We sell robot kits and spares to hobbyists and schools under our own label, and have them made under contract.
We need a standard-size digital metal-gear servo with a position feedback wire.

1. Volume: 50,000 a year.
2. Fit: our brackets have an opening of 40.5 x 20.5 mm, open along one long side, so the servo slides in sideways. Four grommets with 4.4 mm necks sit on a 49 x 10 mm pattern. The horn axis lies 10 mm from the centre, toward the end where the lead leaves. Allow at most 31 mm below the bracket face and 19 mm above it, output shaft included.
3. Horns: 25-tooth spline, 5.9 mm across and about 4 mm deep, with an M3 centre screw.
4. Torque at 6 V: 15 kg cm at stall. It must also hold 2.5 kg at 20 mm radius for several minutes.
5. Motion: 60 degrees in 0.20 s, unloaded at 6 V. At least 250 degrees of controlled travel. Less than 1 degree of play at the horn when new.
6. A jammed horn must not strip the gears or burn the servo out.
7. Electrical: 5 to 8.4 V supply; 0.5 to 2.5 ms command pulse; keyed three-way plug of 2.54 mm pitch. The fourth wire returns a voltage that follows the horn's angle, on its own single socket.
8. Lead: at least 240 mm long, and able to take a 20 N tug.
9. Mass: 75 g at most, with the lead.
10. Use: indoors, 5 to 35 °C, on dusty floors, never wet. 100 hours of mixed running.
11. Cost: a mid-priced product. Buyers compare it with cheaper servos, so nothing should be there for show.
12. The maker moulds plastics, cuts small gears and assembles boards. Their finest gear cutter is module 0.3, and they have no forming die for the spline.

## Design

The bracket fixes the outside, so the question is how much motor and gearing fit inside it. 15 kg cm is 1.47 N m; I design for 1.52. On a 20 mm horn that is also a side push of 1.52 / 0.020 = 76 N on the shaft. The held load is 2.5 kg at 20 mm, or 0.49 N m. 60 degrees in 0.20 s is 300 degrees a second on average. Starting and stopping take their share, and a motor may be slow, so I want about 380, or 64 rpm.

**Four stages in a 20 mm width**

A round motor 17 mm across leaves about 1.3 mm of wall on each side. I choose one 21 mm long, with 1.25 ohm and 3.4 mN m per A. At 6 V it runs free at about 16,000 rpm, so the ratio must be 250. A winding of 2 ohm and 4.3 mN m per A would reach only 300 degrees a second, and need 0.22 s for 60 degrees from rest. With a little over 0.9 for each of four stages, pins included, the train passes 0.67. A current limit of 2.8 A, less 0.13 A for friction, gives 2.67 x 3.4 x 250 x 0.67 = about 1,520 mN m.

Three stages would save a gear, but each would need 6.3:1. A 10-tooth pinion then wants a 63-tooth wheel, 18.9 mm on its pitch circle at module 0.3, against 18 mm between the walls. So there are four: 10:46, 12:48 and 12:48 at module 0.3, then 10:34 at module 0.5. In a straight line their centre distances add up to 37.4 mm before any wheel radius, too long for the case. I fold the train back and forth over two pins, 11 and 20 mm from the output axis.

The motor stands upright beside the output, pinion up. Lying down it would need a face gear, which a spur hob can't cut. Standing, it leaves the space under the output for a 13 mm potentiometer and the board.

The last stage needs the coarser tooth. The force there is 1.52 / 0.0085 = 179 N on a 4.1 mm face, and I estimate about 190 MPa at the wheel's root. The same tooth counts at module 0.3 would raise that by (0.5 / 0.3)², to about 530 MPa, above the brass's yield of 310.

Wheels are free-cutting brass C360, turned and hobbed. The three pinions on the pins are tempered 42CrMo4, because they turn more often than the wheels they drive, under the same tooth force. A hob can't run out against a shoulder, so each compound gear is a pinion hobbed right through and pressed into a toothed seat in its wheel. The second wheel is a cup, with its rim low and its pinion high. It turns over a hood that covers the motor pinion and carries the end pin.

**Holding the centres in plastic**

The case is three mouldings of PA6-GF30. The middle one has a deck: the motor and potentiometer go in from below, the gears from above. A two-part case would need a separate gear plate. All three open in a straight pull, with drafted walls. Six small crush ribs take up the lip's play, so that the lid's seats stand over the deck's.

The output runs in two MR106 ball bearings, 8 mm apart. The horn's push acts 4.9 mm above the upper one: 76 x 12.9 / 8 = 123 N, and the gear mesh can add 38 N. In a plain bearing of 3 mm radius, at a friction of 0.2, those 161 N would cost 0.1 N m, 6% of the stall torque. The lower bearing can see up to about 200 N, near the static rating usual for this size, so I want the supplier's figure. Only the fixed rings are pressed; the output gear slides on the turning ones, so no press force goes through the balls.

The pins are hardened 100Cr6. The centre pin carries the largest side load and stands in brass bushes moulded into deck and lid. The end pin goes straight into the plastic.

The output gear is one piece of brass from wheel to spline. Without a forming die, the 25 grooves are milled on an indexer. That is slow: 25 x 50,000 makes 1.25 million cuts a year, whose machine time and cost have to be worked out before release. The weakest section is the 5.1 mm neck below the spline, bored out by the M3 thread. Torsion is 1,520 / 22.9 = 66 MPa; with bending, about 116 MPa equivalent.

**Sensing, current and the lead**

The feedback wire needs a voltage, which a potentiometer gives directly. Its track covers 330 degrees, so the controller can use 280. It has no end stop, and neither has the gear train. An acetal coupler grips its blade 0.03 mm tight, so the sensor adds no play.

The board is 17.6 x 17 mm and drives the motor through four MOSFETs. A comparator ends each pulse at 2.8 A. Through 1.65 ohm, the rest of the motor's circuit included, that needs 4.6 V, so stall torque is the same at 6 V and at 8.4 V. On a supply above 6 V the controller shortens the pulses, so that the motor turns no faster than at 6 V.

The controller switches off a motor that draws over 1.5 A for 2 s, and leaves it off for 20 s. That also catches a jam on 5 V, where a warm motor may never reach its limit. A watchdog resets a controller that hangs, with the bridge off. A resettable fuse of 2 A in the motor's line is meant to end a stall even if the controller fails.

The flat four-core lead leaves through a TPU relief moulded on to it. The relief's groove is trapped in a notch between the middle case and the bottom cover, so a tug stops at the wall.

Bought in are the motor, potentiometer, bearings, screws, lead and plugs.

**Assembly from two sides**

With the middle case on its head, the motor is glued in on two pegs and the potentiometer is pressed in and screwed. Turned upright, it takes both pins, the first gear, the lower bearing, the output gear, the second gear and the third, each straight down. After greasing, the lid goes on with its bearing. On its head again, it takes the board, which is soldered to the potentiometer, then the relief and the bottom cover. Four 2 x 33 mm screws run through the bottom cover and the middle case into the lid, and the label goes on last. For service they come out from below, and the gears lift off.

**What holds and what doesn't**

- Volume: to be tested. Moulds, bar work and panelled boards suit it, but the spline's milling is slow.
- Fit: met. The body is 40.2 x 20.2 mm at its widest, for 40.5 x 20.5. From the ears' underside it reaches 28 mm down, of 31 allowed, and 16.9 mm up, of 19, so the grommets may lift it by 2.1 mm. The 4.4 mm holes lie on 49 x 10 mm, and the horn axis 10 mm off centre, toward the lead. The relief stands out 5.6 mm at one end, some 20 mm below the bracket face.
- Horns: met, with 25 teeth, 5.9 mm across and 3.9 mm deep, and an M3 thread that ends 5 mm down.
- Stall torque: to be tested. I calculate 1.52 N m against 1.47, and that small margin rests on the gear efficiency.
- Held load: to be tested. It draws 0.49 / (0.0034 x 250 x 0.67) + 0.13 = 1.0 A, which makes 1.0² x 1.65 = 1.7 W of heat. Over the case's 60 cm² I estimate a rise of 30 K at most, so 65 °C at its skin with 35 °C outside. There a resettable fuse usually still carries some 0.6 of its rating: 1.2 A for the 2 A fuse, but only 0.9 A for one of 1.5 A. Inside, the fuse sits warmer, and its temperature has to be measured.
- Speed: to be tested. I calculate 383 degrees a second. The rotor, 7 g and 11 mm across, has an inertia of 7 x 5.5² / 2 = 106 g mm², and so a time constant of 106 x 1.65 / 3.4² = 15 ms. With the current limit, starting costs about 16 ms and stopping 9 ms. From rest to rest, 60 degrees then take 60 / 383 + 0.025 = 0.18 s. With a motor a tenth slow they take just under 0.20 s, and no margin is left.
- Travel: to be tested. The sensor allows 280 degrees, but the controller has to set the limits.
- Play: to be tested. Tooth backlash alone gives 0.37 degrees. In the last mesh, 0.03 mm of pin clearance adds 0.20, and a centre 0.055 mm off adds 0.04 mm, or 0.27. That makes 0.84, and the other stages can take it past 1 degree, so the moulded centres need a closer zone than 0.11 mm.
- Jammed horn: not met. With the notch effect, the last two wheels reach an estimated 300 MPa against 310, so the current limit is what protects them, and the firmware has to set it. It doesn't limit the blow when the rotor is stopped dead from full speed, some 0.15 J. Less a third for losses, taking that up at 1.52 N m needs a give of 2 x 0.10 / 1.52 = 0.13 rad, or 7.5 degrees. Metal gears give far less, so the blow can strip them: the last two wheels need a stronger metal, or the train a slipping clutch. A stalled winding takes up 2.8² x 1.25 = 9.8 W. In 2 s that warms its copper, some 2 g, by about 25 K; with 20 s off, the mean is 0.9 W, less than under the held load. If the controller fails, a jammed motor draws 5 / 1.65 = 3.0 A on 5 V and 3.6 A on 6 V, but a cold 2 A fuse may need 4 A to open. Whether the fuse alone still saves the motor has to be tested.
- Supply: to be tested. The board is meant for 4 to 8.4 V, but its circuit isn't drawn. The command is to be tested, since the controller's firmware is still to be written. So is the feedback: its voltage is to come from the potentiometer's wiper through a resistor on the board. The plugs are met: a keyed three-way one of 2.54 mm pitch and a single socket.
- Lead: 265 mm against 240, met. The tug puts 20 / 105 = 0.19 MPa on the bond; to be tested.
- Mass: met, 64 g of 75, lead included.
- Dust: lips cover most of the upper seam but only part of the lower one, and the shaft has no seal above its open bearing, which should become a shielded one; to be tested.
- Life: to be tested. Under the held load I estimate the flanks of the last two wheels at above 600 MPa, and this brass begins to yield at about 520. They will bed in and wear, and play will grow. So both need a harder metal, and I have to ask the supplier how long the motor's brushes last.
- Cost: not costed.
- Maker's tooling: met. No gear is finer than module 0.3, and the spline needs no die.

design.py (build123d, millimetres) builds the pieces and their assembly, and ends with product, the parts list, where each made piece names the folder of its shop programs. Its other words: bodies: what moves as one, the first standing still; joins: how the copies of a body hold; joints: a tree, each at 0 in the pose drawn; couples: gears, screws, belts and cables; cables: drawn only; order: each copy with the way it comes from, and how far; show: about six seconds of the product at work; stands: false if it is held, hung or bolted down; mounted: what a wall, door or bench holds; yearly: how many are made in a year; spec: the ratings, loads, sizes and flows of such a product; drives: what moves each axis; tools: tool points with their payload; tolerances: datums, sizes and fits that matter, by piece. Part 1 of 2:

FILE: design.py
"""Standard-size digital servo, 15 kg cm, with metal gears and a position feedback wire."""

import math
from collections import namedtuple

from build123d import *


# Case. Heights are above the floor.
LENGTH, WIDTH, CORNER_R = 40, 20, 0.9
FLARE = 0.1  # a side at the lower seam; from there the middle case narrows by its draft
DRAFT, STEP_DRAFT = 0.6, 1
BASE_Z, LOWER_SEAM, UPPER_SEAM = 0.3, 6.5, 28
EDGE_R, LEAD_IN = 0.2, 0.3
WALL, ROOF, SKIN = 1, 1.2, 0.8  # side walls; roof and floor; floors of blind holes
LIP_T, LIP_H, CRUSH_X = 0.8, 1, 12  # locating lips, and the crush ribs on them that centre the top case
FIT, PLAY, ROOM = 0.05, 0.1, 0.3  # a side in a seat; a side at lips and pockets; between things that must not touch
INNER_R = 0.25

# Top case
SHOULDER_Z, STEP_Z, STEP_IN = 36.2, 36.5, 0.5
CROWN_Z, CROWN_D, CROWN_W, CROWN_BLEND = 38.8, 19.8, 18, 3
RING_D, RING_Z, COLLAR_D, COLLAR_Z, SHAFT_HOLE = 13.2, 39.7, 11, 40.2, 6.3
PAD_FROM, PAD_TO, PAD_Z, PAD_RIM = 1.7, 14, 39.3, 0.9
BUMP_D = 3.4  # level with the label pad
ARC_D, ARC_Z = 13, 38.4
EAR_SPAN, EAR_W, EAR_T, EAR_R, ROOT_R = 54, 18.8, 2.7, 1.2, 0.3
MOUNT_X, MOUNT_Y, MOUNT_D, MOUNT_SLOT = 49, 10, 4.4, 2.8  # standard servo bay, for its rubber grommets
RIB_W, RIB_ROOT, RIB_TIP = 1.3, 1.9, 0.6
LABEL_T, LABEL_PLAY, LABEL_R = 0.2, 0.15, 0.6

# Bottom cover and screws
BEVEL_W, BEVEL_H = 0.8, 2.4
SCREW_X, SCREW_Y, HEAD_ROOM = 35.8, 15.8, 2.3
SCREW_D, HEAD_D, HEAD_H = 2, 3.8, 1.66  # pan head for plastics
CASE_SCREW_L, POT_SCREW_L, TIP_ROOM = 33, 7, 0.5
SCREW_HOLE, SCREW_PILOT, COLUMN_R = 2.2, 1.7, 2.2

# Gear train, 250 : 1. Pinions are shifted out against undercut, wheels as far in; trim shortens the tips, in modules
SHIFT_10, SHIFT_12, PRESSURE_ANGLE, BACKLASH = 0.4, 0.3, 20, 0.015  # backlash comes off each gear of a pair
FINE_BACKLASH = 0.04  # one gear of each fine pair is cut thinner, for the scatter of the moulded centres
Gear = namedtuple("Gear", "module teeth shift trim backlash", defaults=[0, BACKLASH])
MOTOR_PINION, FIRST_WHEEL = Gear(0.3, 10, SHIFT_10, 0.05), Gear(0.3, 46, -SHIFT_10, backlash=FINE_BACKLASH)
FIRST_PINION, SECOND_WHEEL = Gear(0.3, 12, SHIFT_12, backlash=FINE_BACKLASH), Gear(0.3, 48, -SHIFT_12)
SECOND_PINION, THIRD_WHEEL = FIRST_PINION, SECOND_WHEEL
THIRD_PINION, OUTPUT_WHEEL = Gear(0.5, 10, SHIFT_10), Gear(0.5, 34, -SHIFT_10, 0.15)
# The board's current limit holds the stall to 1.52 N m at any supply. The roots of the last two wheels then carry 190 and 175 MPa,
# about 300 with their notch (ISO 6336), against the brass's yield of 310; under rated load a third of that.
FIRST_FACE, SECOND_FACE, THIRD_FACE, OUTPUT_FACE = 0.8, 1, 2.3, 4.1
MOTOR_PINION_L, FIRST_PINION_L, SECOND_PINION_L, THIRD_PINION_L = 1.5, 2.8, 4.5, 6.7
DRUM_D, DRUM_BORE, DRUM_H, DRUM_WEB = 9.4, 7.6, 5.4, 1.4
PRESS, PIN_PRESS, LIGHT_PRESS = 0.03, 0.02, 0.01  # interference on the diameter
END_FLOAT, BREAK = 0.2, 0.1  # gears that pass over each other keep ROOM between them at the ends of their float
ROOT_BLEND, SEAT_SINK = 0.35, 120  # in modules; the angle of the lead-in of a wheel's toothed seat
GEAR_BORE, PIN_D, CENTRE_PIN_L, END_PIN_L = 2, 1.97, 12.5, 8.5
BUSH_D, BUSH_L, BUSH_RING_D, BUSH_RING_L = 3.2, 1.5, 4, 0.5

# The moulded seats that set the gears' centres: the zone of their position, and the bands on their diameters
SEAT_ZONE, POST_BAND, POCKET_BAND, PIN_SEAT_BAND, PIN_HOLE_BAND = 0.11, [-0.05, 0.03], [-0.05, 0.05], [-0.05, 0.02], [-0.02, 0.05]

# Output shaft: 25T servo spline of 5.9, with the M3 horn screw's hole
OUT_X, TRAVEL = -10, 280
SPLINE_TEETH, SPLINE_D, SPLINE_ROOT, SPLINE_VEE = 25, 5.9, 5.3, 90
SPLINE_Z, SPLINE_L, SPLINE_CHAMFER, NECK_D, NECK_L = 44.9, 3.9, 0.45, 5.1, 0.6
HORN_THREAD, HORN_SINK, HORN_REACH = 3, 4.2, 20
THREAD_L, TAP_DRILL, DRILLED_L = 5, 2.5, 7
HUB_D, SOCKET_AF, SOCKET_PILOT = 6.8, 5, 5.1  # the hexagon socket takes the potentiometer's coupler
COUPLER_W, COUPLER_H, SLOT_L = 3.2, 2.2, 3.4

# Two open ball bearings MR106. The fixed rings are pressed; the output gear slides over the lower turning ring and into the upper one, so that no press or case screw loads the balls
BEARING_BORE, BEARING_D, BEARING_W, RACE_T = 6, 10, 2.5, 0.5
UPPER_BEARING_Z, LOWER_BEARING_Z, JOURNAL_D, RECESS_D, RELIEF = 36.8, 28.8, 5.99, 10.01, 0.2

# Gear deck, sunk below the upper seam
DECK_Z, DECK_T, POST_FOOT_T, POST_SHOULDER_D, POST_BORE = 26.5, 1.4, 2.2, 6.8, 3.2
HOOD_D, HOOD_Z, PIN_BOSS_D, BUSH_BOSS_D, MOTOR_PAD_W, MOTOR_PAD_L = 7, 29.6, 4.4, 5.4, 8, 14
WHEEL_ROOM, WIRE_GAP, WIRE_GAP_Z = 0.2, 8, 20
LEDGE_XS, LEDGE_OUT, CRADLE_X, LUG_D = (-13.5, -5.5), 1.2, 4.2, 4.2
PILLAR_T, PILLAR_W, PILLAR_Y = 1.3, 1.6, 8  # the bottom cover's pillars press the board against the ledges

# Motor, potentiometer and board
MOTOR_D, MOTOR_L, MOTOR_Z, MOTOR_SHAFT, CAN_R = 17, 21, 24.5, 1.5, 0.6
NOSE_D, NOSE_H, TAIL_D, TAIL_H, SHAFT_FLAT = 4.2, 1.4, 6, 1.2, 0.15
FACE_HOLE, FACE_HOLE_PITCH, PEG_L = 1.6, 10, 1.2  # two pegs of the deck key the motor by the holes in its face
ARMATURE_D, ARMATURE_L, AIR_GAP = 11, 14, 0.25
TAG_Y, TAG_W, TAG_T, TAG_L = 6.5, 1.6, 0.3, 1.6
POT_D, POT_H, POT_SHAFT, POT_SEAT_H, POT_PRESS, BLADE_W = 13, 6, 3, 3, 0.08, 1.5
LUG_R, LUG_ANGLE, LUG_T = 9, 35, 1
LEG_X, LEG_W, LEG_T, LEG_OUT, LEG_HOLE = -15.6, 0.7, 0.3, 0.8, 1
BOARD_X, BOARD_L, BOARD_W, BOARD_T, BOARD_Z, BOARD_CORNER = -9, 17.6, 17, 1, 12.5, 4.1
LEAD_PAD_X, LEAD_PAD_PITCH, MOTOR_PAD_X, MOTOR_PAD_Y, WIRE_HOLE = -12.7, 2, -1.6, 1.5, 0.8

# Lead, strain relief and plugs of 2.54 pitch
CORE_D, CORE_WEB, LEAD_Z = 1.3, 0.6, 5.8
CORES = ("black", "red", "white", "orange")
FLANGE_W, FLANGE_H, FLANGE_T = 7.6, 4, 1.2
BOOT_L, BOOT_R, BOOT_ROOT, BOOT_TIP = 4.4, 0.6, (6.9, 3.3), (6.3, 2.5)
GROOVE_W, GROOVE_H, NOTCH_H = 6.4, 2.6, 2.3  # the notch squeezes the relief's groove
PITCH, PLUG_L, PLUG_T, PLUG_REAR, PLUG_KEY = 2.54, 14, 2.6, 4.6, 0.6
MOUTH, MOUTH_L, CRIMP_L, LATCH_W, LATCH_L = 1, 6, 3, 1.5, 4.5
COIL_X, COIL_Y, COIL_INNER, COIL_OUTER, COIL_TURNS, LEAD_BEND, FAN_L = -17, 32, 15.5, 19.5, 2, 7, 10  # the lead of 265 lies coiled behind the case
MOTOR_WIRE_D = 1.1


def lean(height, angle=DRAFT):
    return height * math.tan(math.radians(angle))


def polar(radius, angle):
    return radius * math.cos(math.radians(angle)), radius * math.sin(math.radians(angle))


def centres(pinion, wheel):
    return pinion.module * (pinion.teeth + wheel.teeth) / 2


def tip_d(gear):
    return gear.module * (gear.teeth + 2 + 2 * gear.shift - 2 * gear.trim)


def root_d(gear):
    return gear.module * (gear.teeth - 2.5 + 2 * gear.shift)


def stub_d(pinion):
    """A pinion's teeth are turned down to this where they sit in their wheel."""
    return round(pinion.module * (pinion.teeth + 1), 1)


def pilot_d(pinion):
    """The drilled hole that a wheel's seat is broached from."""
    return round(root_d(pinion) + FIT + LIGHT_PRESS, 1)


def sink_d(pinion):
    """The mouth of a wheel's seat is countersunk to this."""
    return stub_d(pinion) + BREAK


UP = (Align.CENTER, Align.CENTER, Align.MIN)
DOWN = (Align.CENTER, Align.CENTER, Align.MAX)
CENTRE_X = OUT_X + centres(THIRD_PINION, OUTPUT_WHEEL)
END_X = CENTRE_X + centres(FIRST_PINION, SECOND_WHEEL)
MOTOR_X = CENTRE_X + centres(MOTOR_PINION, FIRST_WHEEL)
SCREWS = [(i * SCREW_X / 2, j * SCREW_Y / 2) for i in (-1, 1) for j in (-1, 1)]
PAD_X, PAD_L = (PAD_FROM + PAD_TO) / 2, PAD_TO - PAD_FROM
EAR_Z = UPPER_SEAM + EAR_T
FOOT_L, FOOT_W = LENGTH + 2 * FLARE, WIDTH + 2 * FLARE
UNDER_DECK = DECK_Z - DECK_T
POST_FOOT_Z = DECK_Z - POST_FOOT_T
POT_Z = POST_FOOT_Z - PLAY - POT_H
LUG_AT = (OUT_X + polar(LUG_R, LUG_ANGLE)[0], polar(LUG_R, LUG_ANGLE)[1])
FIRST_Z, MOTOR_PINION_Z = DECK_Z + ROOM, DECK_Z
SECOND_Z = FIRST_Z + FIRST_FACE + END_FLOAT + ROOM
SECOND_PINION_Z = SECOND_Z + DRUM_H - DRUM_WEB
OUTPUT_Z = FIRST_Z + FIRST_PINION_L  # level with the third pinion's foot, which rests on the first pinion
THIRD_TOP = OUTPUT_Z + THIRD_PINION_L
UPPER_BUSH_Z = THIRD_TOP + END_FLOAT
RECESS_Z = LOWER_BEARING_Z + BEARING_W
POST_TOP, BEARING_ROOF = RECESS_Z - PLAY, UPPER_BEARING_Z + BEARING_W
HUB_TOP, COUPLER_Z = UPPER_BEARING_Z - END_FLOAT / 2, RECESS_Z + RELIEF
PIN_FOOT_D, PIN_FOOT_L = GEAR_BORE + PIN_PRESS, BUSH_L - EDGE_R
BUSH_PLACES = [Location((CENTRE_X, 0, FIRST_Z), (180, 0, 0)), Location((CENTRE_X, 0, UPPER_BUSH_Z))]
SPLINE_FOOT = SPLINE_Z - SPLINE_L
WALL_X = -FOOT_L / 2
LEGS = [(LEG_X, k * PITCH) for k in (-1, 0, 1)]
LEAD_PADS = [(LEAD_PAD_X, (k - 1.5) * LEAD_PAD_PITCH) for k in range(len(CORES))]
MOTOR_PADS = [(MOTOR_PAD_X, side * MOTOR_PAD_Y) for side in (-1, 1)]


def level(z):
    return Plane.XY.offset(z)


def edges_at(shape, z):
    """The edges that lie flat at this height."""
    return shape.edges().filter_by(lambda e: all(abs(e.position_at(t).Z - z) < 1e-4 for t in (0, 0.4, 1)))


def disc(at, d, z):
    return Pos(*at, z) * Face(Wire.make_circle(d / 2))


def corner_blocks(radius):
    """Four squares that fill the case's corners, each rounded about its screw."""
    with BuildSketch() as blocks:
        with GridLocations(SCREW_X + 2 * radius, SCREW_Y + 2 * radius, 2, 2):
            RectangleRounded(4 * radius, 4 * radius, radius)
    return blocks.sketch


def inner_room(length, width, mouth, end, column_r=COLUMN_R, blend=INNER_R):
    """The drafted room between the walls and the screw columns, from its mouth to its closed end."""
    columns = corner_blocks(column_r)
    with BuildPart() as room:
        with BuildSketch(level(mouth)):
            Rectangle(length, width)
            add(columns, mode=Mode.SUBTRACT)
        extrude(amount=end - mouth)
        draft(room.faces().sort_by(Axis.Z)[1:-1], level(mouth), math.copysign(DRAFT, end - mouth))
        upright = room.edges() - edges_at(room, mouth) - edges_at(room, end)
        at_walls = upright.filter_by(lambda e: min(length / 2 - abs(e.center().X), width / 2 - abs(e.center().Y)) < INNER_R)
        fillet(at_walls + edges_at(room, end), blend)
    return room.part


def toothed(gear):
    """Involute teeth, the first on +x. Each flank is the arc through three points of its involute, blended into the root."""
    alpha = math.radians(PRESSURE_ANGLE)
    pitch_r, tip_r, root_r = gear.module * gear.teeth / 2, tip_d(gear) / 2, root_d(gear) / 2
    base_r, step = pitch_r * math.cos(alpha), 360 / gear.teeth
    thickness = gear.module * (math.pi / 2 + 2 * gear.shift * math.tan(alpha)) - gear.backlash

    def on_flank(r, side):
        roll = math.acos(min(base_r / r, 1))
        return polar(r, side * math.degrees(thickness / (2 * pitch_r) + math.tan(alpha) - alpha - math.tan(roll) + roll))

    blend = ROOT_BLEND * gear.module
    start, foot = max(base_r, root_r + blend), Vector(on_flank(root_r + blend, 1))
    heel = math.degrees(math.atan2(foot.Y, foot.X) + blend / root_r)
    with BuildLine() as tooth:
        for side in (-1, 1):
            ThreePointArc(*(on_flank(r, side) for r in (start, (start + tip_r) / 2, tip_r)))
            if start > root_r + blend:
                Line(on_flank(root_r + blend, side), on_flank(start, side))
            TangentArc(polar(root_r, side * heel), on_flank(root_r + blend, side), tangent=polar(1, side * (heel - 90)))
        ThreePointArc(on_flank(tip_r, -1), (tip_r, 0), on_flank(tip_r, 1))
        ThreePointArc(polar(root_r, heel), polar(root_r, step / 2), polar(root_r, step - heel))
    face = Face(Wire([edge.rotate(Axis.Z, k * step) for k in range(gear.teeth) for edge in tooth.edges()]))
    return face if face.normal_at().Z > 0 else -face


def seat_plan(pinion):
    """The toothed hole in a wheel: it keys on the pinion's stub teeth and grips their tips."""
    teeth = toothed(pinion)
    with BuildSketch() as seat:
        add(teeth)
        Circle((stub_d(pinion) - PRESS) / 2, mode=Mode.INTERSECT)
        Circle(pilot_d(pinion) / 2)
    return seat.sketch


def crown():
    """The raised part of the top case: round over the output wheel, straight up to the label pad and its bump."""
    foot, bump = SHOULDER_Z - STEP_IN, round_step(CENTRE_X, BUMP_D, CROWN_Z, PAD_Z, EDGE_R)
    with BuildPart() as raised:
        with BuildSketch(level(foot)) as plan:
            with Locations((OUT_X, 0)):
                Circle(CROWN_D / 2)
                Rectangle(PAD_TO - OUT_X, CROWN_W, align=(Align.MIN, Align.CENTER))
            fillet(plan.vertices().filter_by_position(Axis.X, OUT_X + 1, PAD_FROM), CROWN_BLEND)
        extrude(amount=PAD_Z - foot, taper=STEP_DRAFT)
        with Locations((PAD_FROM, 0, CROWN_Z)):
            Box(LENGTH, LENGTH, ROOF, align=(Align.MAX, Align.CENTER, Align.MIN), mode=Mode.SUBTRACT)
        fillet(edges_at(raised, PAD_Z) + edges_at(raised, CROWN_Z).filter_by(lambda e: e.center().X < PAD_FROM - EDGE_R), EDGE_R)
        add(bump)
    return raised.part


def ears():
    """Both mounting ears, each with a sloping rib between two keyholes. Edges are soft, and the ribs blend into the ears."""
    root, tip = LENGTH / 2 - STEP_IN, EAR_SPAN / 2 - lean(EAR_T, STEP_DRAFT)
    with BuildPart() as plate:
        with BuildSketch(level(UPPER_SEAM)):
            RectangleRounded(EAR_SPAN, EAR_W, EAR_R)
        extrude(amount=EAR_T, taper=STEP_DRAFT)
        with BuildSketch(level(UPPER_SEAM)):
            with GridLocations(MOUNT_X, MOUNT_Y, 2, 2):
                Circle(MOUNT_D / 2)
            with GridLocations(EAR_SPAN, MOUNT_Y, 2, 2):
                Rectangle(EAR_SPAN - MOUNT_X, MOUNT_SLOT)
        extrude(amount=EAR_T, mode=Mode.SUBTRACT)
        fillet(edges_at(plate, EAR_Z), EDGE_R)
        with BuildSketch(Plane.XZ) as rib:
            Polygon((root, EAR_Z - WALL), (tip, EAR_Z - WALL), (tip, EAR_Z + RIB_TIP), (root, EAR_Z + RIB_ROOT), align=None)
            fillet(rib.vertices().group_by(Axis.X)[-1].sort_by(Axis.Y)[-1], EDGE_R)
            mirror(about=Plane.YZ)
        extrude(amount=RIB_W / 2, both=True)
        for plane, wall, reach in ((Plane.XZ, LENGTH / 2 - FIT, WIDTH / 2 - CORNER_R), (Plane.YZ, RIB_W / 2, tip - EDGE_R - BREAK)):
            with BuildSketch(plane):
                with Locations((0, EAR_Z)):
                    Rectangle(2 * (wall + ROOT_R), 2 * ROOT_R)
                with Locations((0, EAR_Z + ROOT_R)), GridLocations(2 * (wall + ROOT_R), 0, 2, 1):
                    Circle(ROOT_R, mode=Mode.SUBTRACT)
            extrude(amount=reach, both=True)
    return plate.part


def round_step(x, d, foot, top, blend=0):
    """A low drafted disc with a soft edge, and a blend at its foot."""
    edge, r = EDGE_R * 0.75, d / 2
    with BuildPart() as step:
        extrude(disc((x, 0), d, foot), top - foot, taper=STEP_DRAFT)
        fillet(edges_at(step, top), edge)
        if blend:
            with BuildSketch(Plane.XZ):
                with Locations((x + r + blend - LIGHT_PRESS, foot + blend)):
                    Rectangle(2 * blend, blend, align=(Align.MAX, Align.MAX))
                    Circle(blend, mode=Mode.SUBTRACT)
            revolve(axis=Axis((x, 0, 0), (0, 0, 1)))
    return step.part


def shoulder_step():
    """The fine step on the shoulder, with the blend from it up into the crown and the arc."""
    raised = [crown(), round_step(END_X, ARC_D, STEP_Z, ARC_Z)]
    with BuildPart() as step:
        with Locations((0, 0, SHOULDER_Z)):
            Box(EAR_SPAN, EAR_SPAN, STEP_Z - SHOULDER_Z, align=UP)
        add(raised)
        fillet(edges_at(step, STEP_Z).filter_by(lambda e: max(abs(e.center().X), abs(e.center().Y)) < LENGTH / 2), EDGE_R)
        with BuildSketch(level(SHOULDER_Z)):
            RectangleRounded(LENGTH - 2 * STEP_IN, WIDTH - 2 * STEP_IN, CORNER_R - STEP_IN)
        extrude(amount=STEP_Z + 2 * EDGE_R - SHOULDER_Z, mode=Mode.INTERSECT)
        add(raised)
    return step.part


def bush_room(place):
    """What a pin bush and the mould's pin in it take up. The plastic locks over the ring at its buried end."""
    with BuildPart() as room:
        with Locations(place):
            Cylinder(BUSH_D / 2, BUSH_L, align=UP)
            with Locations((0, 0, BUSH_L)):
                Cylinder(BUSH_RING_D / 2, BUSH_RING_L, align=DOWN)
    return room.part


def zeroed_at(z, moulding):
    """A moulding with its origin at the height of its bush, about which its mould is enlarged."""
    with BuildPart() as piece:
        with Locations((0, 0, -z)):
            add(moulding)
    return piece.part


def make_top_case():
    outside = [shoulder_step(), ears(), round_step(OUT_X, RING_D, CROWN_Z, RING_Z, EDGE_R), round_step(OUT_X, COLLAR_D, RING_Z, COLLAR_Z, EDGE_R)]
    low_ceiling, ceiling = STEP_Z - ROOF, CROWN_Z - ROOF
    room, bush = inner_room(LENGTH - 2 * WALL, WIDTH - 2 * WALL, UPPER_SEAM, low_ceiling), bush_room(BUSH_PLACES[1])
    with BuildPart() as case:
        with BuildSketch(level(UPPER_SEAM)):
            RectangleRounded(LENGTH, WIDTH, CORNER_R)
        extrude(amount=SHOULDER_Z - UPPER_SEAM, taper=DRAFT)
        fillet(edges_at(case, SHOULDER_Z), EDGE_R)
        add(outside)
        with BuildSketch(level(PAD_Z)):
            with Locations((PAD_X, 0)):
                RectangleRounded(PAD_L - 2 * PAD_RIM, CROWN_W - 2 * PAD_RIM, LABEL_R)
        extrude(amount=-LABEL_T, mode=Mode.SUBTRACT)

        # Gear room
        add(room, mode=Mode.SUBTRACT)
        with BuildSketch(level(low_ceiling)):
            with Locations((OUT_X, 0)):
                Circle(CROWN_D / 2 - ROOF)
                Rectangle(PAD_TO - WALL - OUT_X, CROWN_W - 2 * WALL, align=(Align.MIN, Align.CENTER))
        extrude(amount=ceiling - low_ceiling, mode=Mode.SUBTRACT)
        fillet(edges_at(case, ceiling), INNER_R)
        extrude(disc((END_X, 0), ARC_D - 2 * WALL, low_ceiling), ARC_Z - ROOF - low_ceiling, mode=Mode.SUBTRACT)

        # Seats of the upper bearing and the end pin, and the boss round the moulded-in bush
        seats = ((OUT_X, BEARING_D + 2 * WALL, BEARING_D - PRESS, UPPER_BEARING_Z, BEARING_ROOF),
                 (END_X, PIN_BOSS_D, GEAR_BORE, SECOND_PINION_Z + SECOND_PINION_L + END_FLOAT, HOOD_Z + END_PIN_L + END_FLOAT))
        for x, boss, bore, foot, roof in seats:
            extrude(disc((x, 0), boss, foot), ceiling - foot)
            extrude(disc((x, 0), bore, foot), roof - foot, mode=Mode.SUBTRACT)
            with Locations((x, 0, foot)):
                Cone(bore / 2 + LEAD_IN, bore / 2, LEAD_IN, align=UP, mode=Mode.SUBTRACT)
        extrude(disc((OUT_X, 0), BEARING_D - 2 * RACE_T, BEARING_ROOF), PLAY, mode=Mode.SUBTRACT)
        extrude(disc((OUT_X, 0), SHAFT_HOLE, BEARING_ROOF), COLLAR_Z - BEARING_ROOF, mode=Mode.SUBTRACT)
        extrude(disc((CENTRE_X, 0), BUSH_BOSS_D, ceiling), UPPER_BUSH_Z + PLAY - ceiling)
        add(bush, mode=Mode.SUBTRACT)

        # Pilot holes of the case screws
        depth = HEAD_H + CASE_SCREW_L + TIP_ROOM - UPPER_SEAM
        with Locations(*[(x, y, UPPER_SEAM) for x, y in SCREWS]):
            Cone(SCREW_PILOT / 2, SCREW_PILOT / 2 - lean(depth), depth, align=UP, mode=Mode.SUBTRACT)
            Cone(SCREW_PILOT / 2 + LEAD_IN, SCREW_PILOT / 2 - BREAK, LEAD_IN + BREAK, align=UP, mode=Mode.SUBTRACT)
    return zeroed_at(UPPER_BUSH_Z, case.part)


def lower_room():
    """The room under the deck, less the cradle round the motor."""
    foot, cradle = LOWER_SEAM + LIP_H, MOTOR_D / 2 + WALL + BREAK
    height, bore = UNDER_DECK - foot, MOTOR_D / 2 + PLAY
    whole = inner_room(FOOT_L - 2 * WALL, FOOT_W - 2 * WALL, LOWER_SEAM, UNDER_DECK)
    with BuildPart() as room:
        add(whole)
        with BuildSketch(level(UNDER_DECK)):
            with Locations((CRADLE_X, 0)):
                Rectangle(LENGTH, LENGTH, align=(Align.MIN, Align.CENTER))
        extrude(amount=-height, taper=DRAFT, mode=Mode.SUBTRACT)
        with Locations((MOTOR_X, 0, foot)):
            Cone(cradle, cradle + lean(height), height, align=UP, mode=Mode.SUBTRACT)
            Cone(bore + lean(height), bore, height, align=UP)
        with BuildSketch(level(foot)):
            with Locations((MOTOR_X - MOTOR_D / 2, 0)):
                Rectangle(WIRE_GAP / 2, WIRE_GAP)
        extrude(amount=WIRE_GAP_Z - foot, taper=STEP_DRAFT)
    return room.part


def hood():
    """The cap over the motor pinion, on which the end pin stands. It is cut back so that the first gear drops straight past it."""
    with BuildPart() as cap:
        extrude(disc((END_X, 0), HOOD_D, DECK_Z), HOOD_Z - DECK_Z, taper=3 * STEP_DRAFT)
        extrude(disc((END_X, 0), PIN_BOSS_D, HOOD_Z), SECOND_PINION_Z - HOOD_Z, taper=STEP_DRAFT)
        extrude(disc((CENTRE_X, 0), tip_d(FIRST_WHEEL) + 2 * WHEEL_ROOM, DECK_Z), SECOND_PINION_Z - DECK_Z, taper=-DRAFT, mode=Mode.SUBTRACT)
    return cap.part


def pinion_room():
    """The motor's nose centres in it, and its pinion turns in it."""
    with BuildPart() as room:
        extrude(disc((MOTOR_X, 0), NOSE_D + 2 * FIT, MOTOR_Z), HOOD_Z - SKIN - MOTOR_Z, taper=DRAFT)
    return room.part


def make_middle_case():
    height, wall = UPPER_SEAM - LOWER_SEAM, WALL + PLAY + LIP_T
    room, well = lower_room(), inner_room(LENGTH - 2 * wall, WIDTH - 2 * wall, UPPER_SEAM, DECK_Z, blend=INNER_R - BREAK)
    cap, nose, bush = hood(), pinion_room(), bush_room(BUSH_PLACES[0])
    lip_x, lip_y = LENGTH / 2 - wall + LIP_T / 2, WIDTH / 2 - wall + LIP_T / 2
    with BuildPart() as case:
        with BuildSketch(level(LOWER_SEAM)):
            RectangleRounded(FOOT_L, FOOT_W, CORNER_R + FLARE)
        extrude(amount=height, taper=DRAFT)
        chamfer(edges_at(case, LOWER_SEAM), BREAK)
        add([room, well], mode=Mode.SUBTRACT)

        # Ledges for the board, the motor's pad and pegs, and the potentiometer's seat
        with BuildSketch(level(UNDER_DECK)):
            with Locations(*[(x, side * (WIDTH / 2 - WALL - LEDGE_OUT / 2)) for x in LEDGE_XS for side in (-1, 1)]):
                Rectangle(LIP_T + 2 * lean(UNDER_DECK - BOARD_Z), LEDGE_OUT + 2 * LEAD_IN)
        extrude(amount=BOARD_Z + BOARD_T - UNDER_DECK, taper=DRAFT)
        with BuildSketch(level(UNDER_DECK)):
            with Locations((MOTOR_X, 0)):
                SlotOverall(MOTOR_PAD_L, MOTOR_PAD_W, rotation=90)
        extrude(amount=MOTOR_Z - UNDER_DECK)
        with Locations((MOTOR_X, 0, MOTOR_Z)), GridLocations(0, FACE_HOLE_PITCH, 1, 2):
            Cylinder(FACE_HOLE / 2 - FIT, PEG_L, align=DOWN)
        chamfer(edges_at(case, MOTOR_Z - PEG_L), LEAD_IN)
        extrude(disc((CENTRE_X, 0), BUSH_BOSS_D, UNDER_DECK), MOTOR_Z - UNDER_DECK)
        extrude(disc((OUT_X, 0), POT_D + 2 * (WALL + BREAK), UNDER_DECK), -POT_SEAT_H)
        extrude(disc(LUG_AT, LUG_D, UNDER_DECK), POT_Z + LUG_T - UNDER_DECK, taper=DRAFT)
        extrude(disc((OUT_X, 0), POT_D - POT_PRESS, POST_FOOT_Z), UNDER_DECK - POT_SEAT_H - POST_FOOT_Z, mode=Mode.SUBTRACT)
        with Locations((OUT_X, 0, UNDER_DECK - POT_SEAT_H)):
            Cone(POT_D / 2 + LEAD_IN, POT_D / 2 - BREAK, LEAD_IN + BREAK, align=UP, mode=Mode.SUBTRACT)
        extrude(disc(LUG_AT, SCREW_PILOT, POT_Z + LUG_T), POT_SCREW_L + TIP_ROOM - LUG_T, taper=DRAFT, mode=Mode.SUBTRACT)

        # Post on which the lower bearing is pressed
        extrude(disc((OUT_X, 0), POST_SHOULDER_D, DECK_Z), LOWER_BEARING_Z - DECK_Z)
        fillet(edges_at(case, DECK_Z).filter_by(GeomType.CIRCLE).filter_by(lambda e: abs(e.radius - POST_SHOULDER_D / 2) < FIT), EDGE_R)
        extrude(disc((OUT_X, 0), BEARING_BORE + PRESS, LOWER_BEARING_Z), POST_TOP - LOWER_BEARING_Z)
        chamfer(edges_at(case, POST_TOP), LEAD_IN)
        with Locations((OUT_X, 0, POST_FOOT_Z)):
            Cone(POST_BORE / 2 + lean(POST_TOP - POST_FOOT_Z), POST_BORE / 2, POST_TOP - POST_FOOT_Z, align=UP, mode=Mode.SUBTRACT)

        # Hood, open toward the first wheel, and the seats in which the pins are pressed
        add(cap)
        add(nose, mode=Mode.SUBTRACT)
        with Locations((MOTOR_X, 0, MOTOR_Z)):
            Cone(NOSE_D / 2 + FIT + LEAD_IN, NOSE_D / 2, LEAD_IN + FIT, align=UP, mode=Mode.SUBTRACT)
        seat = PIN_D - PIN_PRESS
        extrude(disc((END_X, 0), seat, HOOD_Z), SECOND_PINION_Z - HOOD_Z, mode=Mode.SUBTRACT)
        with Locations((END_X, 0, SECOND_PINION_Z)):
            Cone(seat / 2, seat / 2 + EDGE_R, LEAD_IN, align=DOWN, mode=Mode.SUBTRACT)
        add(bush, mode=Mode.SUBTRACT)

        # Lips for the top case. Six crush ribs take up their play, so that its seats stand over those of the deck
        with BuildSketch(level(UPPER_SEAM)):
            with GridLocations(0, 2 * lip_y, 1, 2):
                Rectangle(SCREW_X - 2 * COLUMN_R - 2 * LEAD_IN, LIP_T)
            with GridLocations(2 * lip_x, 0, 2, 1):
                Rectangle(LIP_T, SCREW_Y - 2 * COLUMN_R - 2 * LEAD_IN)
        extrude(amount=LIP_H)
        chamfer(edges_at(case, UPPER_SEAM + LIP_H).filter_by(GeomType.LINE).filter_by(lambda e: abs(e.center().Y) > lip_y + BREAK or abs(e.center().X) > lip_x + BREAK), LEAD_IN)
        out = PLAY + PIN_PRESS
        ribs = [(x, side * (lip_y + out)) for x in (-CRUSH_X, CRUSH_X) for side in (-1, 1)] + [(side * (lip_x + out), 0) for side in (-1, 1)]
        with Locations(*[(x, y, UPPER_SEAM + LIP_H / 2) for x, y in ribs]):
            Cylinder(LIP_T / 2, LIP_H / 2, align=DOWN)
            Cone(LIP_T / 2, BREAK, LIP_H / 2 - BREAK, align=UP)

        # Screw holes, and the upper part of the strain relief's notch
        with Locations(*[(x, y, LOWER_SEAM) for x, y in SCREWS]):
            Cone(SCREW_HOLE / 2 + lean(height), SCREW_HOLE / 2, height, align=UP, mode=Mode.SUBTRACT)
        with Locations((WALL_X, 0, LEAD_Z)):
            Box(2 * WALL, GROOVE_W, NOTCH_H, mode=Mode.SUBTRACT)
    return zeroed_at(FIRST_Z, case.part)


def make_bottom_cover():
    floor, wall = BASE_Z + ROOF, WALL + PLAY + LIP_T
    recesses, room = corner_blocks(HEAD_ROOM), inner_room(FOOT_L - 2 * wall, FOOT_W - 2 * wall, LOWER_SEAM, floor, HEAD_ROOM + SKIN)
    lip_from, lip_to = -SCREW_X / 2 + COLUMN_R + LEAD_IN, MOTOR_X - MOTOR_D / 4
    end_from, end_to = FLANGE_W / 2 + 2 * LEAD_IN, SCREW_Y / 2 - COLUMN_R - LEAD_IN
    with BuildPart() as cover:
        with BuildSketch(level(LOWER_SEAM)):
            RectangleRounded(FOOT_L, FOOT_W, CORNER_R + FLARE)
        extrude(amount=BASE_Z + BEVEL_H - LOWER_SEAM, taper=STEP_DRAFT)
        extrude(cover.faces().sort_by(Axis.Z)[0], BEVEL_H, taper=math.degrees(math.atan2(BEVEL_W, BEVEL_H)))
        extrude(recesses, HEAD_H, mode=Mode.SUBTRACT)

        # Room for the motor's end, the wires and the strain relief
        add(room, mode=Mode.SUBTRACT)
        extrude(disc((MOTOR_X, 0), MOTOR_D + 2 * EDGE_R, LOWER_SEAM), MOTOR_Z - MOTOR_L - ROOM - LOWER_SEAM, mode=Mode.SUBTRACT)
        with Locations((WALL_X + WALL, 0, LEAD_Z)):
            Box(2 * FLANGE_T, FLANGE_W + 2 * EDGE_R, FLANGE_H + 2 * EDGE_R, align=(Align.MIN, Align.CENTER, Align.CENTER), mode=Mode.SUBTRACT)
        with Locations((WALL_X, 0, LEAD_Z)):
            Box(2 * WALL, GROOVE_W, NOTCH_H, mode=Mode.SUBTRACT)

        # Ring that keeps the motor on its pegs, and lips for the middle case
        with BuildSketch(level(floor)):
            with Locations((MOTOR_X, 0)):
                Circle(TAIL_D / 2)
                Circle(TAIL_D / 2 - LIP_T, mode=Mode.SUBTRACT)
        extrude(amount=MOTOR_Z - MOTOR_L - TAIL_H - PLAY - floor)
        with BuildSketch(level(LOWER_SEAM)):
            with Locations(((lip_from + lip_to) / 2, 0)), GridLocations(0, FOOT_W - 2 * wall + LIP_T, 1, 2):
                Rectangle(lip_to - lip_from, LIP_T)
            with GridLocations(FOOT_L - 2 * wall + LIP_T, end_from + end_to, 2, 2):
                Rectangle(LIP_T, end_to - end_from)
        extrude(amount=LIP_H - BREAK)
        outer = lambda e: abs(e.center().Y) > FOOT_W / 2 - WALL - 2 * PLAY or abs(e.center().X) > FOOT_L / 2 - WALL - 2 * PLAY
        chamfer(edges_at(cover, LOWER_SEAM + LIP_H - BREAK).filter_by(outer), LEAD_IN)

        # Four pillars under the middle case's ledges; their tips are crushed against the board
        with BuildSketch(level(floor)):
            with Locations(*[(x, side * PILLAR_Y) for x in LEDGE_XS for side in (-1, 1)]):
                Rectangle(PILLAR_T, PILLAR_W)
        extrude(amount=BOARD_Z + PRESS - floor, taper=DRAFT)
        chamfer(edges_at(cover, BOARD_Z + PRESS), LEAD_IN)

        # Screw holes
        with Locations(*[(x, y, HEAD_H) for x, y in SCREWS]):
            Cone(SCREW_HOLE / 2, SCREW_HOLE / 2 + lean(LOWER_SEAM - HEAD_H), LOWER_SEAM - HEAD_H, align=UP, mode=Mode.SUBTRACT)
    return cover.part


def label_size():
    inset = 2 * (PAD_RIM + LABEL_PLAY)
    return PAD_L - inset, CROWN_W - inset


def make_label():
    with BuildPart() as label:
        with BuildSketch():
            RectangleRounded(*label_size(), LABEL_R)
        extrude(amount=LABEL_T)
    return label.part


def lead_section():
    """The flat lead: four round cores, joined by webs."""
    with BuildSketch() as section:
        with GridLocations(CORE_D, 0, len(CORES), 1):
            Circle(CORE_D / 2)
        Rectangle((len(CORES) - 1) * CORE_D, CORE_WEB)
    return section.sketch


def make_strain_relief():
    """Along -x from the outer face of the wall: flange and tapered boot; behind it the groove and a second flange.
    It is moulded on to the lead and bonds to its PVC over 105 mm2, so a pull on the lead ends at the wall."""
    lead = lead_section()
    with BuildPart() as relief:
        for x, (w, h), length in ((-FLANGE_T, (FLANGE_W, FLANGE_H), FLANGE_T), (0, (GROOVE_W, GROOVE_H), WALL), (WALL, (FLANGE_W, FLANGE_H), FLANGE_T)):
            with BuildSketch(Plane.YZ.offset(x)):
                RectangleRounded(w, h, LEAD_IN)
            extrude(amount=length)
        for x, size in ((-FLANGE_T, BOOT_ROOT), (-FLANGE_T - BOOT_L, BOOT_TIP)):
            with BuildSketch(Plane.YZ.offset(x)):
                RectangleRounded(*size, BOOT_R)
        loft()
        extrude(Plane.YZ * lead, FLANGE_T + BOOT_L, both=True, mode=Mode.SUBTRACT)
    return relief.part


def output_outline():
    """The output gear as turned: (radius, height) from the wheel's underside up to the spline's top."""
    wheel, journal, spline = tip_d(OUTPUT_WHEEL) / 2, JOURNAL_D / 2, SPLINE_D / 2
    top, neck = OUTPUT_Z + OUTPUT_FACE, SPLINE_FOOT - NECK_L
    return [(wheel, OUTPUT_Z), (wheel, top), (HUB_D / 2, top), (HUB_D / 2, HUB_TOP), (journal, HUB_TOP),
            (journal, neck - EDGE_R), (journal - EDGE_R, neck), (NECK_D / 2, neck), (NECK_D / 2, SPLINE_FOOT), (spline, SPLINE_FOOT),
            (spline, SPLINE_Z - SPLINE_CHAMFER), (spline - SPLINE_CHAMFER, SPLINE_Z)]


def make_output_gear():
    teeth, groove = toothed(OUTPUT_WHEEL), 0.75 * (SPLINE_D - SPLINE_ROOT)
    with BuildPart() as gear:
        with BuildSketch(Plane.XZ):
            Polygon((0, OUTPUT_Z), (HUB_D / 2, OUTPUT_Z), *output_outline()[2:], (0, SPLINE_Z), align=None)
        revolve(axis=Axis.Z)
        with BuildSketch(level(SPLINE_FOOT)):
            with PolarLocations(SPLINE_ROOT / 2, SPLINE_TEETH):
                Polygon((0, 0), polar(groove, -SPLINE_VEE / 2), polar(groove, SPLINE_VEE / 2), align=None)
        extrude(amount=SPLINE_L, mode=Mode.SUBTRACT)
        extrude(level(OUTPUT_Z) * teeth, OUTPUT_FACE)

        # Countersunk M3 hole for the horn screw
        sink, point = (HORN_SINK - HORN_THREAD) / 2, TAP_DRILL / 2 / math.tan(math.radians(59))
        with BuildSketch(Plane.XZ):
            with Locations((0, SPLINE_Z)):
                Polygon((0, 0), (0, -DRILLED_L - point), (TAP_DRILL / 2, -DRILLED_L), (TAP_DRILL / 2, -THREAD_L), (HORN_THREAD / 2, -THREAD_L),
                        (HORN_THREAD / 2, -sink), (HORN_SINK / 2, 0), align=None)
        revolve(axis=Axis.Z, mode=Mode.SUBTRACT)

        # Seat of the lower bearing, and the coupler's socket with room for the broach's chips beyond it
        with Locations((0, 0, OUTPUT_Z)):
            Cylinder(RECESS_D / 2, RECESS_Z - OUTPUT_Z, align=UP, mode=Mode.SUBTRACT)
            Cone(RECESS_D / 2 + LEAD_IN, RECESS_D / 2, LEAD_IN, align=UP, mode=Mode.SUBTRACT)
        extrude(disc((0, 0), BEARING_D - 2 * RACE_T, RECESS_Z), RELIEF, mode=Mode.SUBTRACT)
        r, depth = SOCKET_PILOT / 2, COUPLER_H + ROOM
        with BuildSketch(Plane.XZ):
            with Locations((0, COUPLER_Z)):
                Polygon((0, 0), (r + LEAD_IN, 0), (r, LEAD_IN), (r, depth), (0, depth + r / math.tan(math.radians(70))), align=None)
        revolve(axis=Axis.Z, mode=Mode.SUBTRACT)
        with BuildSketch(level(COUPLER_Z)):
            RegularPolygon(SOCKET_AF / 2, 6, major_radius=False)
        extrude(amount=COUPLER_H, mode=Mode.SUBTRACT)
    return gear.part


def make_coupler():
    """Its pointed ends are pressed in the output gear's socket. Its two jaws stand free, and grip the potentiometer's blade without play."""
    with BuildPart() as coupler:
        with BuildSketch():
            RegularPolygon((SOCKET_AF + PRESS) / 2, 6, major_radius=False)
            Rectangle(2 * SOCKET_AF, COUPLER_W, mode=Mode.INTERSECT)
        extrude(amount=COUPLER_H)
        chamfer(edges_at(coupler, COUPLER_H), EDGE_R)
        with BuildSketch():
            RectangleRounded(SLOT_L, BLADE_W - PRESS, INNER_R)
        extrude(amount=COUPLER_H, mode=Mode.SUBTRACT)
        chamfer(coupler.faces().sort_by(Axis.Z)[0].inner_wires()[0].edges(), LEAD_IN)
    return coupler.part


def seat_mouth(pinion, z):
    """The lead-in of a toothed seat whose mouth is at this height."""
    r = sink_d(pinion) / 2
    with BuildPart() as mouth:
        with Locations((0, 0, z)):
            Cone(0, r, r / math.tan(math.radians(SEAT_SINK / 2)), align=DOWN)
    return mouth.part


def flat_wheel(gear, face, pinion):
    teeth, seat, mouth = toothed(gear), seat_plan(pinion), seat_mouth(pinion, face)
    with BuildPart() as wheel:
        extrude(teeth, face)
        extrude(seat, face, mode=Mode.SUBTRACT)
        add(mouth, mode=Mode.SUBTRACT)
    return wheel.part


def make_first_wheel():
    return flat_wheel(FIRST_WHEEL, FIRST_FACE, FIRST_PINION)


def make_third_wheel():
    return flat_wheel(THIRD_WHEEL, THIRD_FACE, THIRD_PINION)

def make_second_wheel():
    """A cup that sits over the hood: teeth at its rim, the pinion's seat in its top."""
    teeth, seat, mouth = toothed(SECOND_WHEEL), seat_plan(SECOND_PINION), seat_mouth(SECOND_PINION, DRUM_H)
    with BuildPart() as wheel:
        extrude(teeth, SECOND_FACE)
        Cylinder(DRUM_D / 2, DRUM_H, align=UP)
        chamfer(edges_at(wheel, DRUM_H), EDGE_R)
        Cylinder(DRUM_BORE / 2, DRUM_H - DRUM_WEB, align=UP, mode=Mode.SUBTRACT)
        extrude(seat, DRUM_H, mode=Mode.SUBTRACT)
        add(mouth, mode=Mode.SUBTRACT)
    return wheel.part


def stub_pinion(gear, length, stub):
    """Its teeth run the whole length; from z = 0 they are turned down to go into the wheel. Both ends have a lead-in."""
    teeth, r, tip = toothed(gear), stub_d(gear) / 2, tip_d(gear) / 2
    with BuildPart() as pinion:
        extrude(teeth, length)
        with BuildSketch(Plane.XZ):
            Polygon((r - EDGE_R, 0), (2 * tip, 0), (2 * tip, stub), (r, stub), (r, EDGE_R), align=None)
            Polygon((tip + LEAD_IN, length - 2 * LEAD_IN), (tip + LEAD_IN, length), (tip - LEAD_IN, length), align=None)
        revolve(axis=Axis.Z, mode=Mode.SUBTRACT)
        Cylinder(GEAR_BORE / 2, length, align=UP, mode=Mode.SUBTRACT)
    return pinion.part


def make_first_pinion():
    return stub_pinion(FIRST_PINION, FIRST_PINION_L, FIRST_FACE)


def make_second_pinion():
    return stub_pinion(SECOND_PINION, SECOND_PINION_L, DRUM_WEB)


def make_third_pinion():
    return stub_pinion(THIRD_PINION, THIRD_PINION_L, THIRD_FACE)


def motor_pinion_seat():
    """A D hole that grips the flat on the motor's shaft."""
    with BuildSketch() as seat:
        Circle((MOTOR_SHAFT - LIGHT_PRESS) / 2)
        with Locations((MOTOR_SHAFT / 2 - SHAFT_FLAT, 0)):
            Rectangle(MOTOR_SHAFT, MOTOR_SHAFT, align=(Align.MIN, Align.CENTER), mode=Mode.SUBTRACT)
    return seat.sketch


def make_motor_pinion():
    teeth, seat = toothed(MOTOR_PINION), motor_pinion_seat()
    with BuildPart() as pinion:
        extrude(teeth, MOTOR_PINION_L)
        extrude(seat, MOTOR_PINION_L, mode=Mode.SUBTRACT)
        Cone(MOTOR_SHAFT / 2 + EDGE_R, 0, MOTOR_SHAFT / 2 + EDGE_R, align=UP, mode=Mode.SUBTRACT)
    return pinion.part


def gear_pin(length, foot=0):
    """Ground to a running fit in the gears; a foot is left larger, to be pressed in a bush."""
    with BuildPart() as pin:
        Cylinder(PIN_D / 2, length, align=UP)
        if foot:
            Cylinder(PIN_FOOT_D / 2, foot, align=UP)
        chamfer(edges_at(pin, 0) + edges_at(pin, length), EDGE_R)
    return pin.part


def make_centre_pin():
    return gear_pin(CENTRE_PIN_L, PIN_FOOT_L)


def make_end_pin():
    return gear_pin(END_PIN_L)


def make_pin_bush():
    """Thrust face at z = 0."""
    with BuildPart() as bush:
        Cylinder(BUSH_D / 2, BUSH_L, align=UP)
        with Locations((0, 0, BUSH_L)):
            Cylinder(BUSH_RING_D / 2, BUSH_RING_L, align=DOWN)
        Cylinder(GEAR_BORE / 2, BUSH_L, align=UP, mode=Mode.SUBTRACT)
        Cone(GEAR_BORE / 2 + LEAD_IN, GEAR_BORE / 2, LEAD_IN, align=UP, mode=Mode.SUBTRACT)
    return bush.part


def make_inner_ring():
    with BuildPart() as ring:
        Cylinder(BEARING_BORE / 2 + RACE_T, BEARING_W, align=UP)
        Cylinder(BEARING_BORE / 2, BEARING_W, align=UP, mode=Mode.SUBTRACT)
        chamfer(ring.edges().filter_by(GeomType.CIRCLE).sort_by(SortBy.RADIUS)[:2], BREAK)
    return ring.part


def make_outer_ring():
    with BuildPart() as ring:
        Cylinder(BEARING_D / 2, BEARING_W, align=UP)
        chamfer(ring.edges().filter_by(GeomType.CIRCLE), BREAK)
        for z in (0, BEARING_W - ROOM):
            extrude(disc((0, 0), BEARING_D - 2 * RACE_T, z), ROOM, mode=Mode.SUBTRACT)
        Cylinder(BEARING_BORE / 2 + RACE_T + FIT, BEARING_W, align=UP, mode=Mode.SUBTRACT)
    return ring.part


def make_motor():
    """Front face at z = 0."""
    with BuildPart() as can:
        Cylinder(MOTOR_D / 2, MOTOR_L, align=DOWN)
        fillet(edges_at(can, 0), CAN_R)
        Cylinder(NOSE_D / 2, NOSE_H, align=UP)
        chamfer(edges_at(can, NOSE_H), LEAD_IN)
        with GridLocations(0, FACE_HOLE_PITCH, 1, 2):
            Cylinder(FACE_HOLE / 2, PEG_L + ROOM, align=DOWN, mode=Mode.SUBTRACT)
        with Locations((0, 0, -MOTOR_L)):
            Cylinder(TAIL_D / 2, TAIL_H, align=DOWN)
            with GridLocations(0, 2 * TAG_Y, 1, 2):
                Box(TAG_W, TAG_T, TAG_L, align=DOWN)
        extrude(disc((0, 0), MOTOR_SHAFT + FIT, NOSE_H), -NOSE_H - MOTOR_L, mode=Mode.SUBTRACT)
        with Locations((0, 0, -MOTOR_L / 2)):
            Cylinder(ARMATURE_D / 2 + AIR_GAP, ARMATURE_L + 2 * AIR_GAP, mode=Mode.SUBTRACT)
    return can.part


def make_motor_rotor():
    top = MOTOR_PINION_Z + MOTOR_PINION_L - MOTOR_Z
    with BuildPart() as rotor:
        extrude(disc((0, 0), MOTOR_SHAFT, top), FIT - top - MOTOR_L)
        chamfer(edges_at(rotor, top), EDGE_R)
        with Locations((MOTOR_SHAFT / 2 - SHAFT_FLAT, 0, top)):
            Box(MOTOR_SHAFT, MOTOR_SHAFT, MOTOR_PINION_L, align=(Align.MIN, Align.CENTER, Align.MAX), mode=Mode.SUBTRACT)
        with Locations((0, 0, -MOTOR_L / 2)):
            Cylinder(ARMATURE_D / 2, ARMATURE_L)
    return rotor.part


def make_potentiometer():
    """Underside at z = 0, with a lug for its screw and three legs."""
    lug = polar(LUG_R, LUG_ANGLE)
    with BuildPart() as pot:
        Cylinder(POT_D / 2, POT_H, align=UP)
        chamfer(edges_at(pot, POT_H), LEAD_IN)
        with BuildSketch():
            with Locations((lug[0] / 2, lug[1] / 2)):
                SlotCenterToCenter(LUG_R, LUG_D, rotation=LUG_ANGLE)
            with Locations(lug):
                Circle(SCREW_HOLE / 2, mode=Mode.SUBTRACT)
        extrude(amount=LUG_T)
        with Locations(*[(x - OUT_X, y) for x, y in LEGS]):
            Box(LEG_T, LEG_W, POT_Z - BOARD_Z + LEG_OUT, align=DOWN)
        extrude(disc((0, 0), POT_SHAFT + FIT, LUG_T), POT_H, mode=Mode.SUBTRACT)
    return pot.part


def make_potentiometer_shaft():
    """It ends in a blade for the coupler's slot."""
    blade, top = COUPLER_Z - 2 * END_FLOAT - POT_Z, COUPLER_Z + COUPLER_H - POT_Z
    with BuildPart() as shaft:
        extrude(disc((0, 0), POT_SHAFT, LUG_T + FIT), top - LUG_T - FIT)
        with Locations((0, 0, blade)), GridLocations(0, POT_SHAFT + BLADE_W, 1, 2):
            Box(POT_SHAFT, POT_SHAFT, top - blade, align=UP, mode=Mode.SUBTRACT)
        chamfer(edges_at(shaft, top), LEAD_IN)
    return shaft.part


def board_outline():
    """Corners about the board's middle; two are cut off to pass the screw columns."""
    x, y = BOARD_L / 2, BOARD_W / 2
    return [(x, -y), (x, y), (BOARD_CORNER - x, y), (-x, y - BOARD_CORNER), (-x, BOARD_CORNER - y), (BOARD_CORNER - x, -y)]


def make_control_board():
    with BuildPart() as board:
        with BuildSketch():
            Polygon(*board_outline(), align=None)
            for places, d in ((LEGS, LEG_HOLE), (LEAD_PADS + MOTOR_PADS, WIRE_HOLE)):
                with Locations(*[(x - BOARD_X, y) for x, y in places]):
                    Circle(d / 2, mode=Mode.SUBTRACT)
        extrude(amount=BOARD_T)
    return board.part


def tapping_screw(length):
    """Cross-recessed pan head on z = 0, shank toward -z."""
    r, point = SCREW_D / 2, 0.8 * SCREW_D
    with BuildPart() as screw:
        Cylinder(HEAD_D / 2, HEAD_H, align=UP)
        fillet(edges_at(screw, HEAD_H), HEAD_H / 2)
        Cylinder(r, length - point, align=DOWN)
        with Locations((0, 0, point - length)):
            Cone(r / 5, r, point, align=DOWN)
        for plane in (Plane.XZ, Plane.YZ):
            with BuildSketch(plane):
                Polygon((-r, HEAD_H), (-r / 3, HEAD_H / 3), (r / 3, HEAD_H / 3), (r, HEAD_H), align=None)
            extrude(amount=r / 4, both=True, mode=Mode.SUBTRACT)
    return screw.part


def make_case_screw():
    return tapping_screw(CASE_SCREW_L)


def make_potentiometer_screw():
    return tapping_screw(POT_SCREW_L)


def crimp_housing(ways):
    """Lying on z = 0 along +y: wires enter at y = 0, square pins of 0.64 at the far end."""
    with BuildPart() as housing:  # the crimp contacts latched inside are left out
        Box(ways * PITCH, PLUG_L, PLUG_T, align=(Align.CENTER, Align.MIN, Align.MIN))
        if ways > 1:  # two bevels key the plug
            chamfer(edges_at(housing, 0).filter_by(Axis.Y), PLUG_KEY)
            with Locations((0, 0, PLUG_T)):
                Box(ways * PITCH, PLUG_REAR, EDGE_R, align=(Align.CENTER, Align.MIN, Align.MAX), mode=Mode.SUBTRACT)
        for k in range(ways):
            x = (k - (ways - 1) / 2) * PITCH
            with Locations((x, PLUG_L, PLUG_T / 2)):
                Box(MOUTH, 2 * MOUTH_L, MOUTH, mode=Mode.SUBTRACT)
            with Locations((x, 0, PLUG_T / 2)):
                Box(LATCH_W, 2 * CRIMP_L, LATCH_W, mode=Mode.SUBTRACT)
            with Locations((x, PLUG_L - MOUTH_L, 0 if ways > 1 else PLUG_T)):
                Box(LATCH_W, LATCH_L, 2 * LEAD_IN, mode=Mode.SUBTRACT)
    return housing.part


def make_servo_plug():
    return crimp_housing(3)


def make_feedback_socket():
    return crimp_housing(1)


def in_mesh(gear, turn, mate, toward):
    """The angle at which the mate, lying in that direction, is in mesh with a gear turned so far."""
    return toward + 180 + 180 / mate.teeth - (turn - toward) * gear.teeth / mate.teeth


THIRD_TURN = in_mesh(OUTPUT_WHEEL, 0, THIRD_PINION, 0)
SECOND_TURN = in_mesh(THIRD_WHEEL, THIRD_TURN, SECOND_PINION, 0)
FIRST_TURN = in_mesh(SECOND_WHEEL, SECOND_TURN, FIRST_PINION, 180)
MOTOR_TURN = in_mesh(FIRST_WHEEL, FIRST_TURN, MOTOR_PINION, 0)
PLUG_X, PLUG_Y = COIL_X + FAN_L, COIL_Y - COIL_OUTER
SOCKET_Y = PLUG_Y + PLUG_T + LEAD_IN


def lead_core(k):
    """One core of the flat lead: from its pad through the strain relief, then on edge in a loose coil to its plug."""
    across, lift = (k - 1.5) * CORE_D, len(CORES) * CORE_D + LEAD_IN
    tip, inner = WALL_X - FLANGE_T - BOOT_L, WALL_X + WALL + FLANGE_T
    on_edge, half_twist = 2 * CORE_D + BREAK - across, across * math.sqrt(0.5)
    way = [([*LEAD_PADS[k], BOARD_Z], [0, 0, -1]),
           ([inner, across, LEAD_Z], [-1, 0, 0]),
           ([tip, across, LEAD_Z], [-1, 0, 0]),
           ([tip - LEAD_BEND + half_twist, LEAD_BEND + 1, LEAD_Z + CORE_D - half_twist], [0, 1, 0.2]),
           ([tip, COIL_Y - COIL_INNER - 1, on_edge + lift], [1, 0.1, 0])]
    steps = 8 * COIL_TURNS
    for i in range(steps + 1):
        angle = 360 * COIL_TURNS * i / steps - 90
        x, y = polar(COIL_INNER + (COIL_OUTER - COIL_INNER) * i / steps, angle)
        way.append(([COIL_X + x, COIL_Y + y, on_edge + lift * max(1 - i / 4, 0)], [*polar(1, angle + 90), 0]))
    y, z = (SOCKET_Y, PLUG_T / 2) if CORES[k] == "orange" else (PLUG_Y, (2.5 - k) * PITCH)
    way += [([PLUG_X, y, z], [1, 0, 0]), ([PLUG_X + CRIMP_L, y, z], [1, 0, 0])]
    return {"d": CORE_D, "finish": f"{CORES[k]} plastic", "through": [["case", at, heading] for at, heading in way]}


def motor_wire(side):
    x, y = MOTOR_PADS[side > 0]
    z, bend = MOTOR_Z - MOTOR_L - TAG_L + MOTOR_WIRE_D / 2, 4 * MOTOR_WIRE_D
    way = [([x, y, BOARD_Z], [0, 0, -1]), ([x, y, z + bend], [0, 0, -1]), ([x + bend, (y + side * TAG_Y) / 2, z], [1, (side * TAG_Y - y) / (2 * bend), 0]),
           ([MOTOR_X - TAG_W / 2, side * TAG_Y, z], [1, side * 0.2, 0])]
    return {"d": MOTOR_WIRE_D, "finish": "red plastic", "through": [["case", at, heading] for at, heading in way]}


if __name__ == "__main__":
    bush, case_screw, inner_ring, outer_ring = make_pin_bush(), make_case_screw(), make_inner_ring(), make_outer_ring()
    assembly = Compound(children=[
        Location((0, 0, FIRST_Z)) * make_middle_case(),  # Middle case-1
        Location((0, 0, UPPER_BUSH_Z)) * make_top_case(),  # Top case-1
        Location() * make_bottom_cover(),  # Bottom cover-1
        Location((PAD_X, 0, PAD_Z - LABEL_T)) * make_label(),  # Label-1
        *[Location((x, y, HEAD_H), (180, 0, 0)) * case_screw for x, y in SCREWS],  # Case screw
        Location((WALL_X, 0, LEAD_Z)) * make_strain_relief(),  # Strain relief-1
        Location((OUT_X, 0, 0)) * make_output_gear(),  # Output gear-1
        Location((OUT_X, 0, COUPLER_Z)) * make_coupler(),  # Coupler-1
        Location((OUT_X, 0, LOWER_BEARING_Z)) * inner_ring,  # Inner ring-1
        Location((OUT_X, 0, LOWER_BEARING_Z)) * outer_ring,  # Outer ring-1
        Location((OUT_X, 0, UPPER_BEARING_Z)) * inner_ring,  # Inner ring-2
        Location((OUT_X, 0, UPPER_BEARING_Z)) * outer_ring,  # Outer ring-2
        Location((CENTRE_X, 0, FIRST_Z), (0, 0, FIRST_TURN)) * make_first_wheel(),  # First wheel-1
        Location((CENTRE_X, 0, FIRST_Z), (0, 0, FIRST_TURN)) * make_first_pinion(),  # First pinion-1
        Location((END_X, 0, SECOND_Z + FIT), (0, 0, SECOND_TURN)) * make_second_wheel(),  # Second wheel-1
        Location((END_X, 0, SECOND_PINION_Z + FIT), (0, 0, SECOND_TURN)) * make_second_pinion(),  # Second pinion-1
        Location((CENTRE_X, 0, THIRD_TOP), (180, 0, -THIRD_TURN)) * make_third_wheel(),  # Third wheel-1
        Location((CENTRE_X, 0, THIRD_TOP), (180, 0, -THIRD_TURN)) * make_third_pinion(),  # Third pinion-1
        Location((CENTRE_X, 0, FIRST_Z - BUSH_L)) * make_centre_pin(),  # Centre pin-1
        Location((END_X, 0, HOOD_Z)) * make_end_pin(),  # End pin-1
        *[place * bush for place in BUSH_PLACES],  # Pin bush
        Location((MOTOR_X, 0, MOTOR_Z)) * make_motor(),  # Motor-1
        Location((MOTOR_X, 0, MOTOR_Z), (0, 0, MOTOR_TURN)) * make_motor_rotor(),  # Motor rotor-1
        Location((MOTOR_X, 0, MOTOR_PINION_Z), (0, 0, MOTOR_TURN)) * make_motor_pinion(),  # Motor pinion-1
        Location((OUT_X, 0, POT_Z)) * make_potentiometer(),  # Potentiometer-1
        Location((OUT_X, 0, POT_Z)) * make_potentiometer_shaft(),  # Potentiometer shaft-1
        Location((*LUG_AT, POT_Z), (180, 0, 0)) * make_potentiometer_screw(),  # Potentiometer screw-1
        Location((BOARD_X, 0, BOARD_Z)) * make_control_board(),  # Control board-1
        Location(Plane((PLUG_X, PLUG_Y - PLUG_T / 2, 1.5 * PITCH), (0, 0, 1), (0, 1, 0))) * make_servo_plug(),  # Servo plug-1
        Location((PLUG_X, SOCKET_Y, 0), (0, 0, -90)) * make_feedback_socket(),  # Feedback socket-1
    ])

NYLON = {"material": "PA6-GF30", "finish": "#26282c plastic"}
BRASS = {"material": "brass C360", "finish": "brass"}
PINION_STEEL = {"material": "alloy steel 42CrMo4", "finish": "steel"}
PIN_STEEL = {"material": "bearing steel 100Cr6", "finish": "steel"}
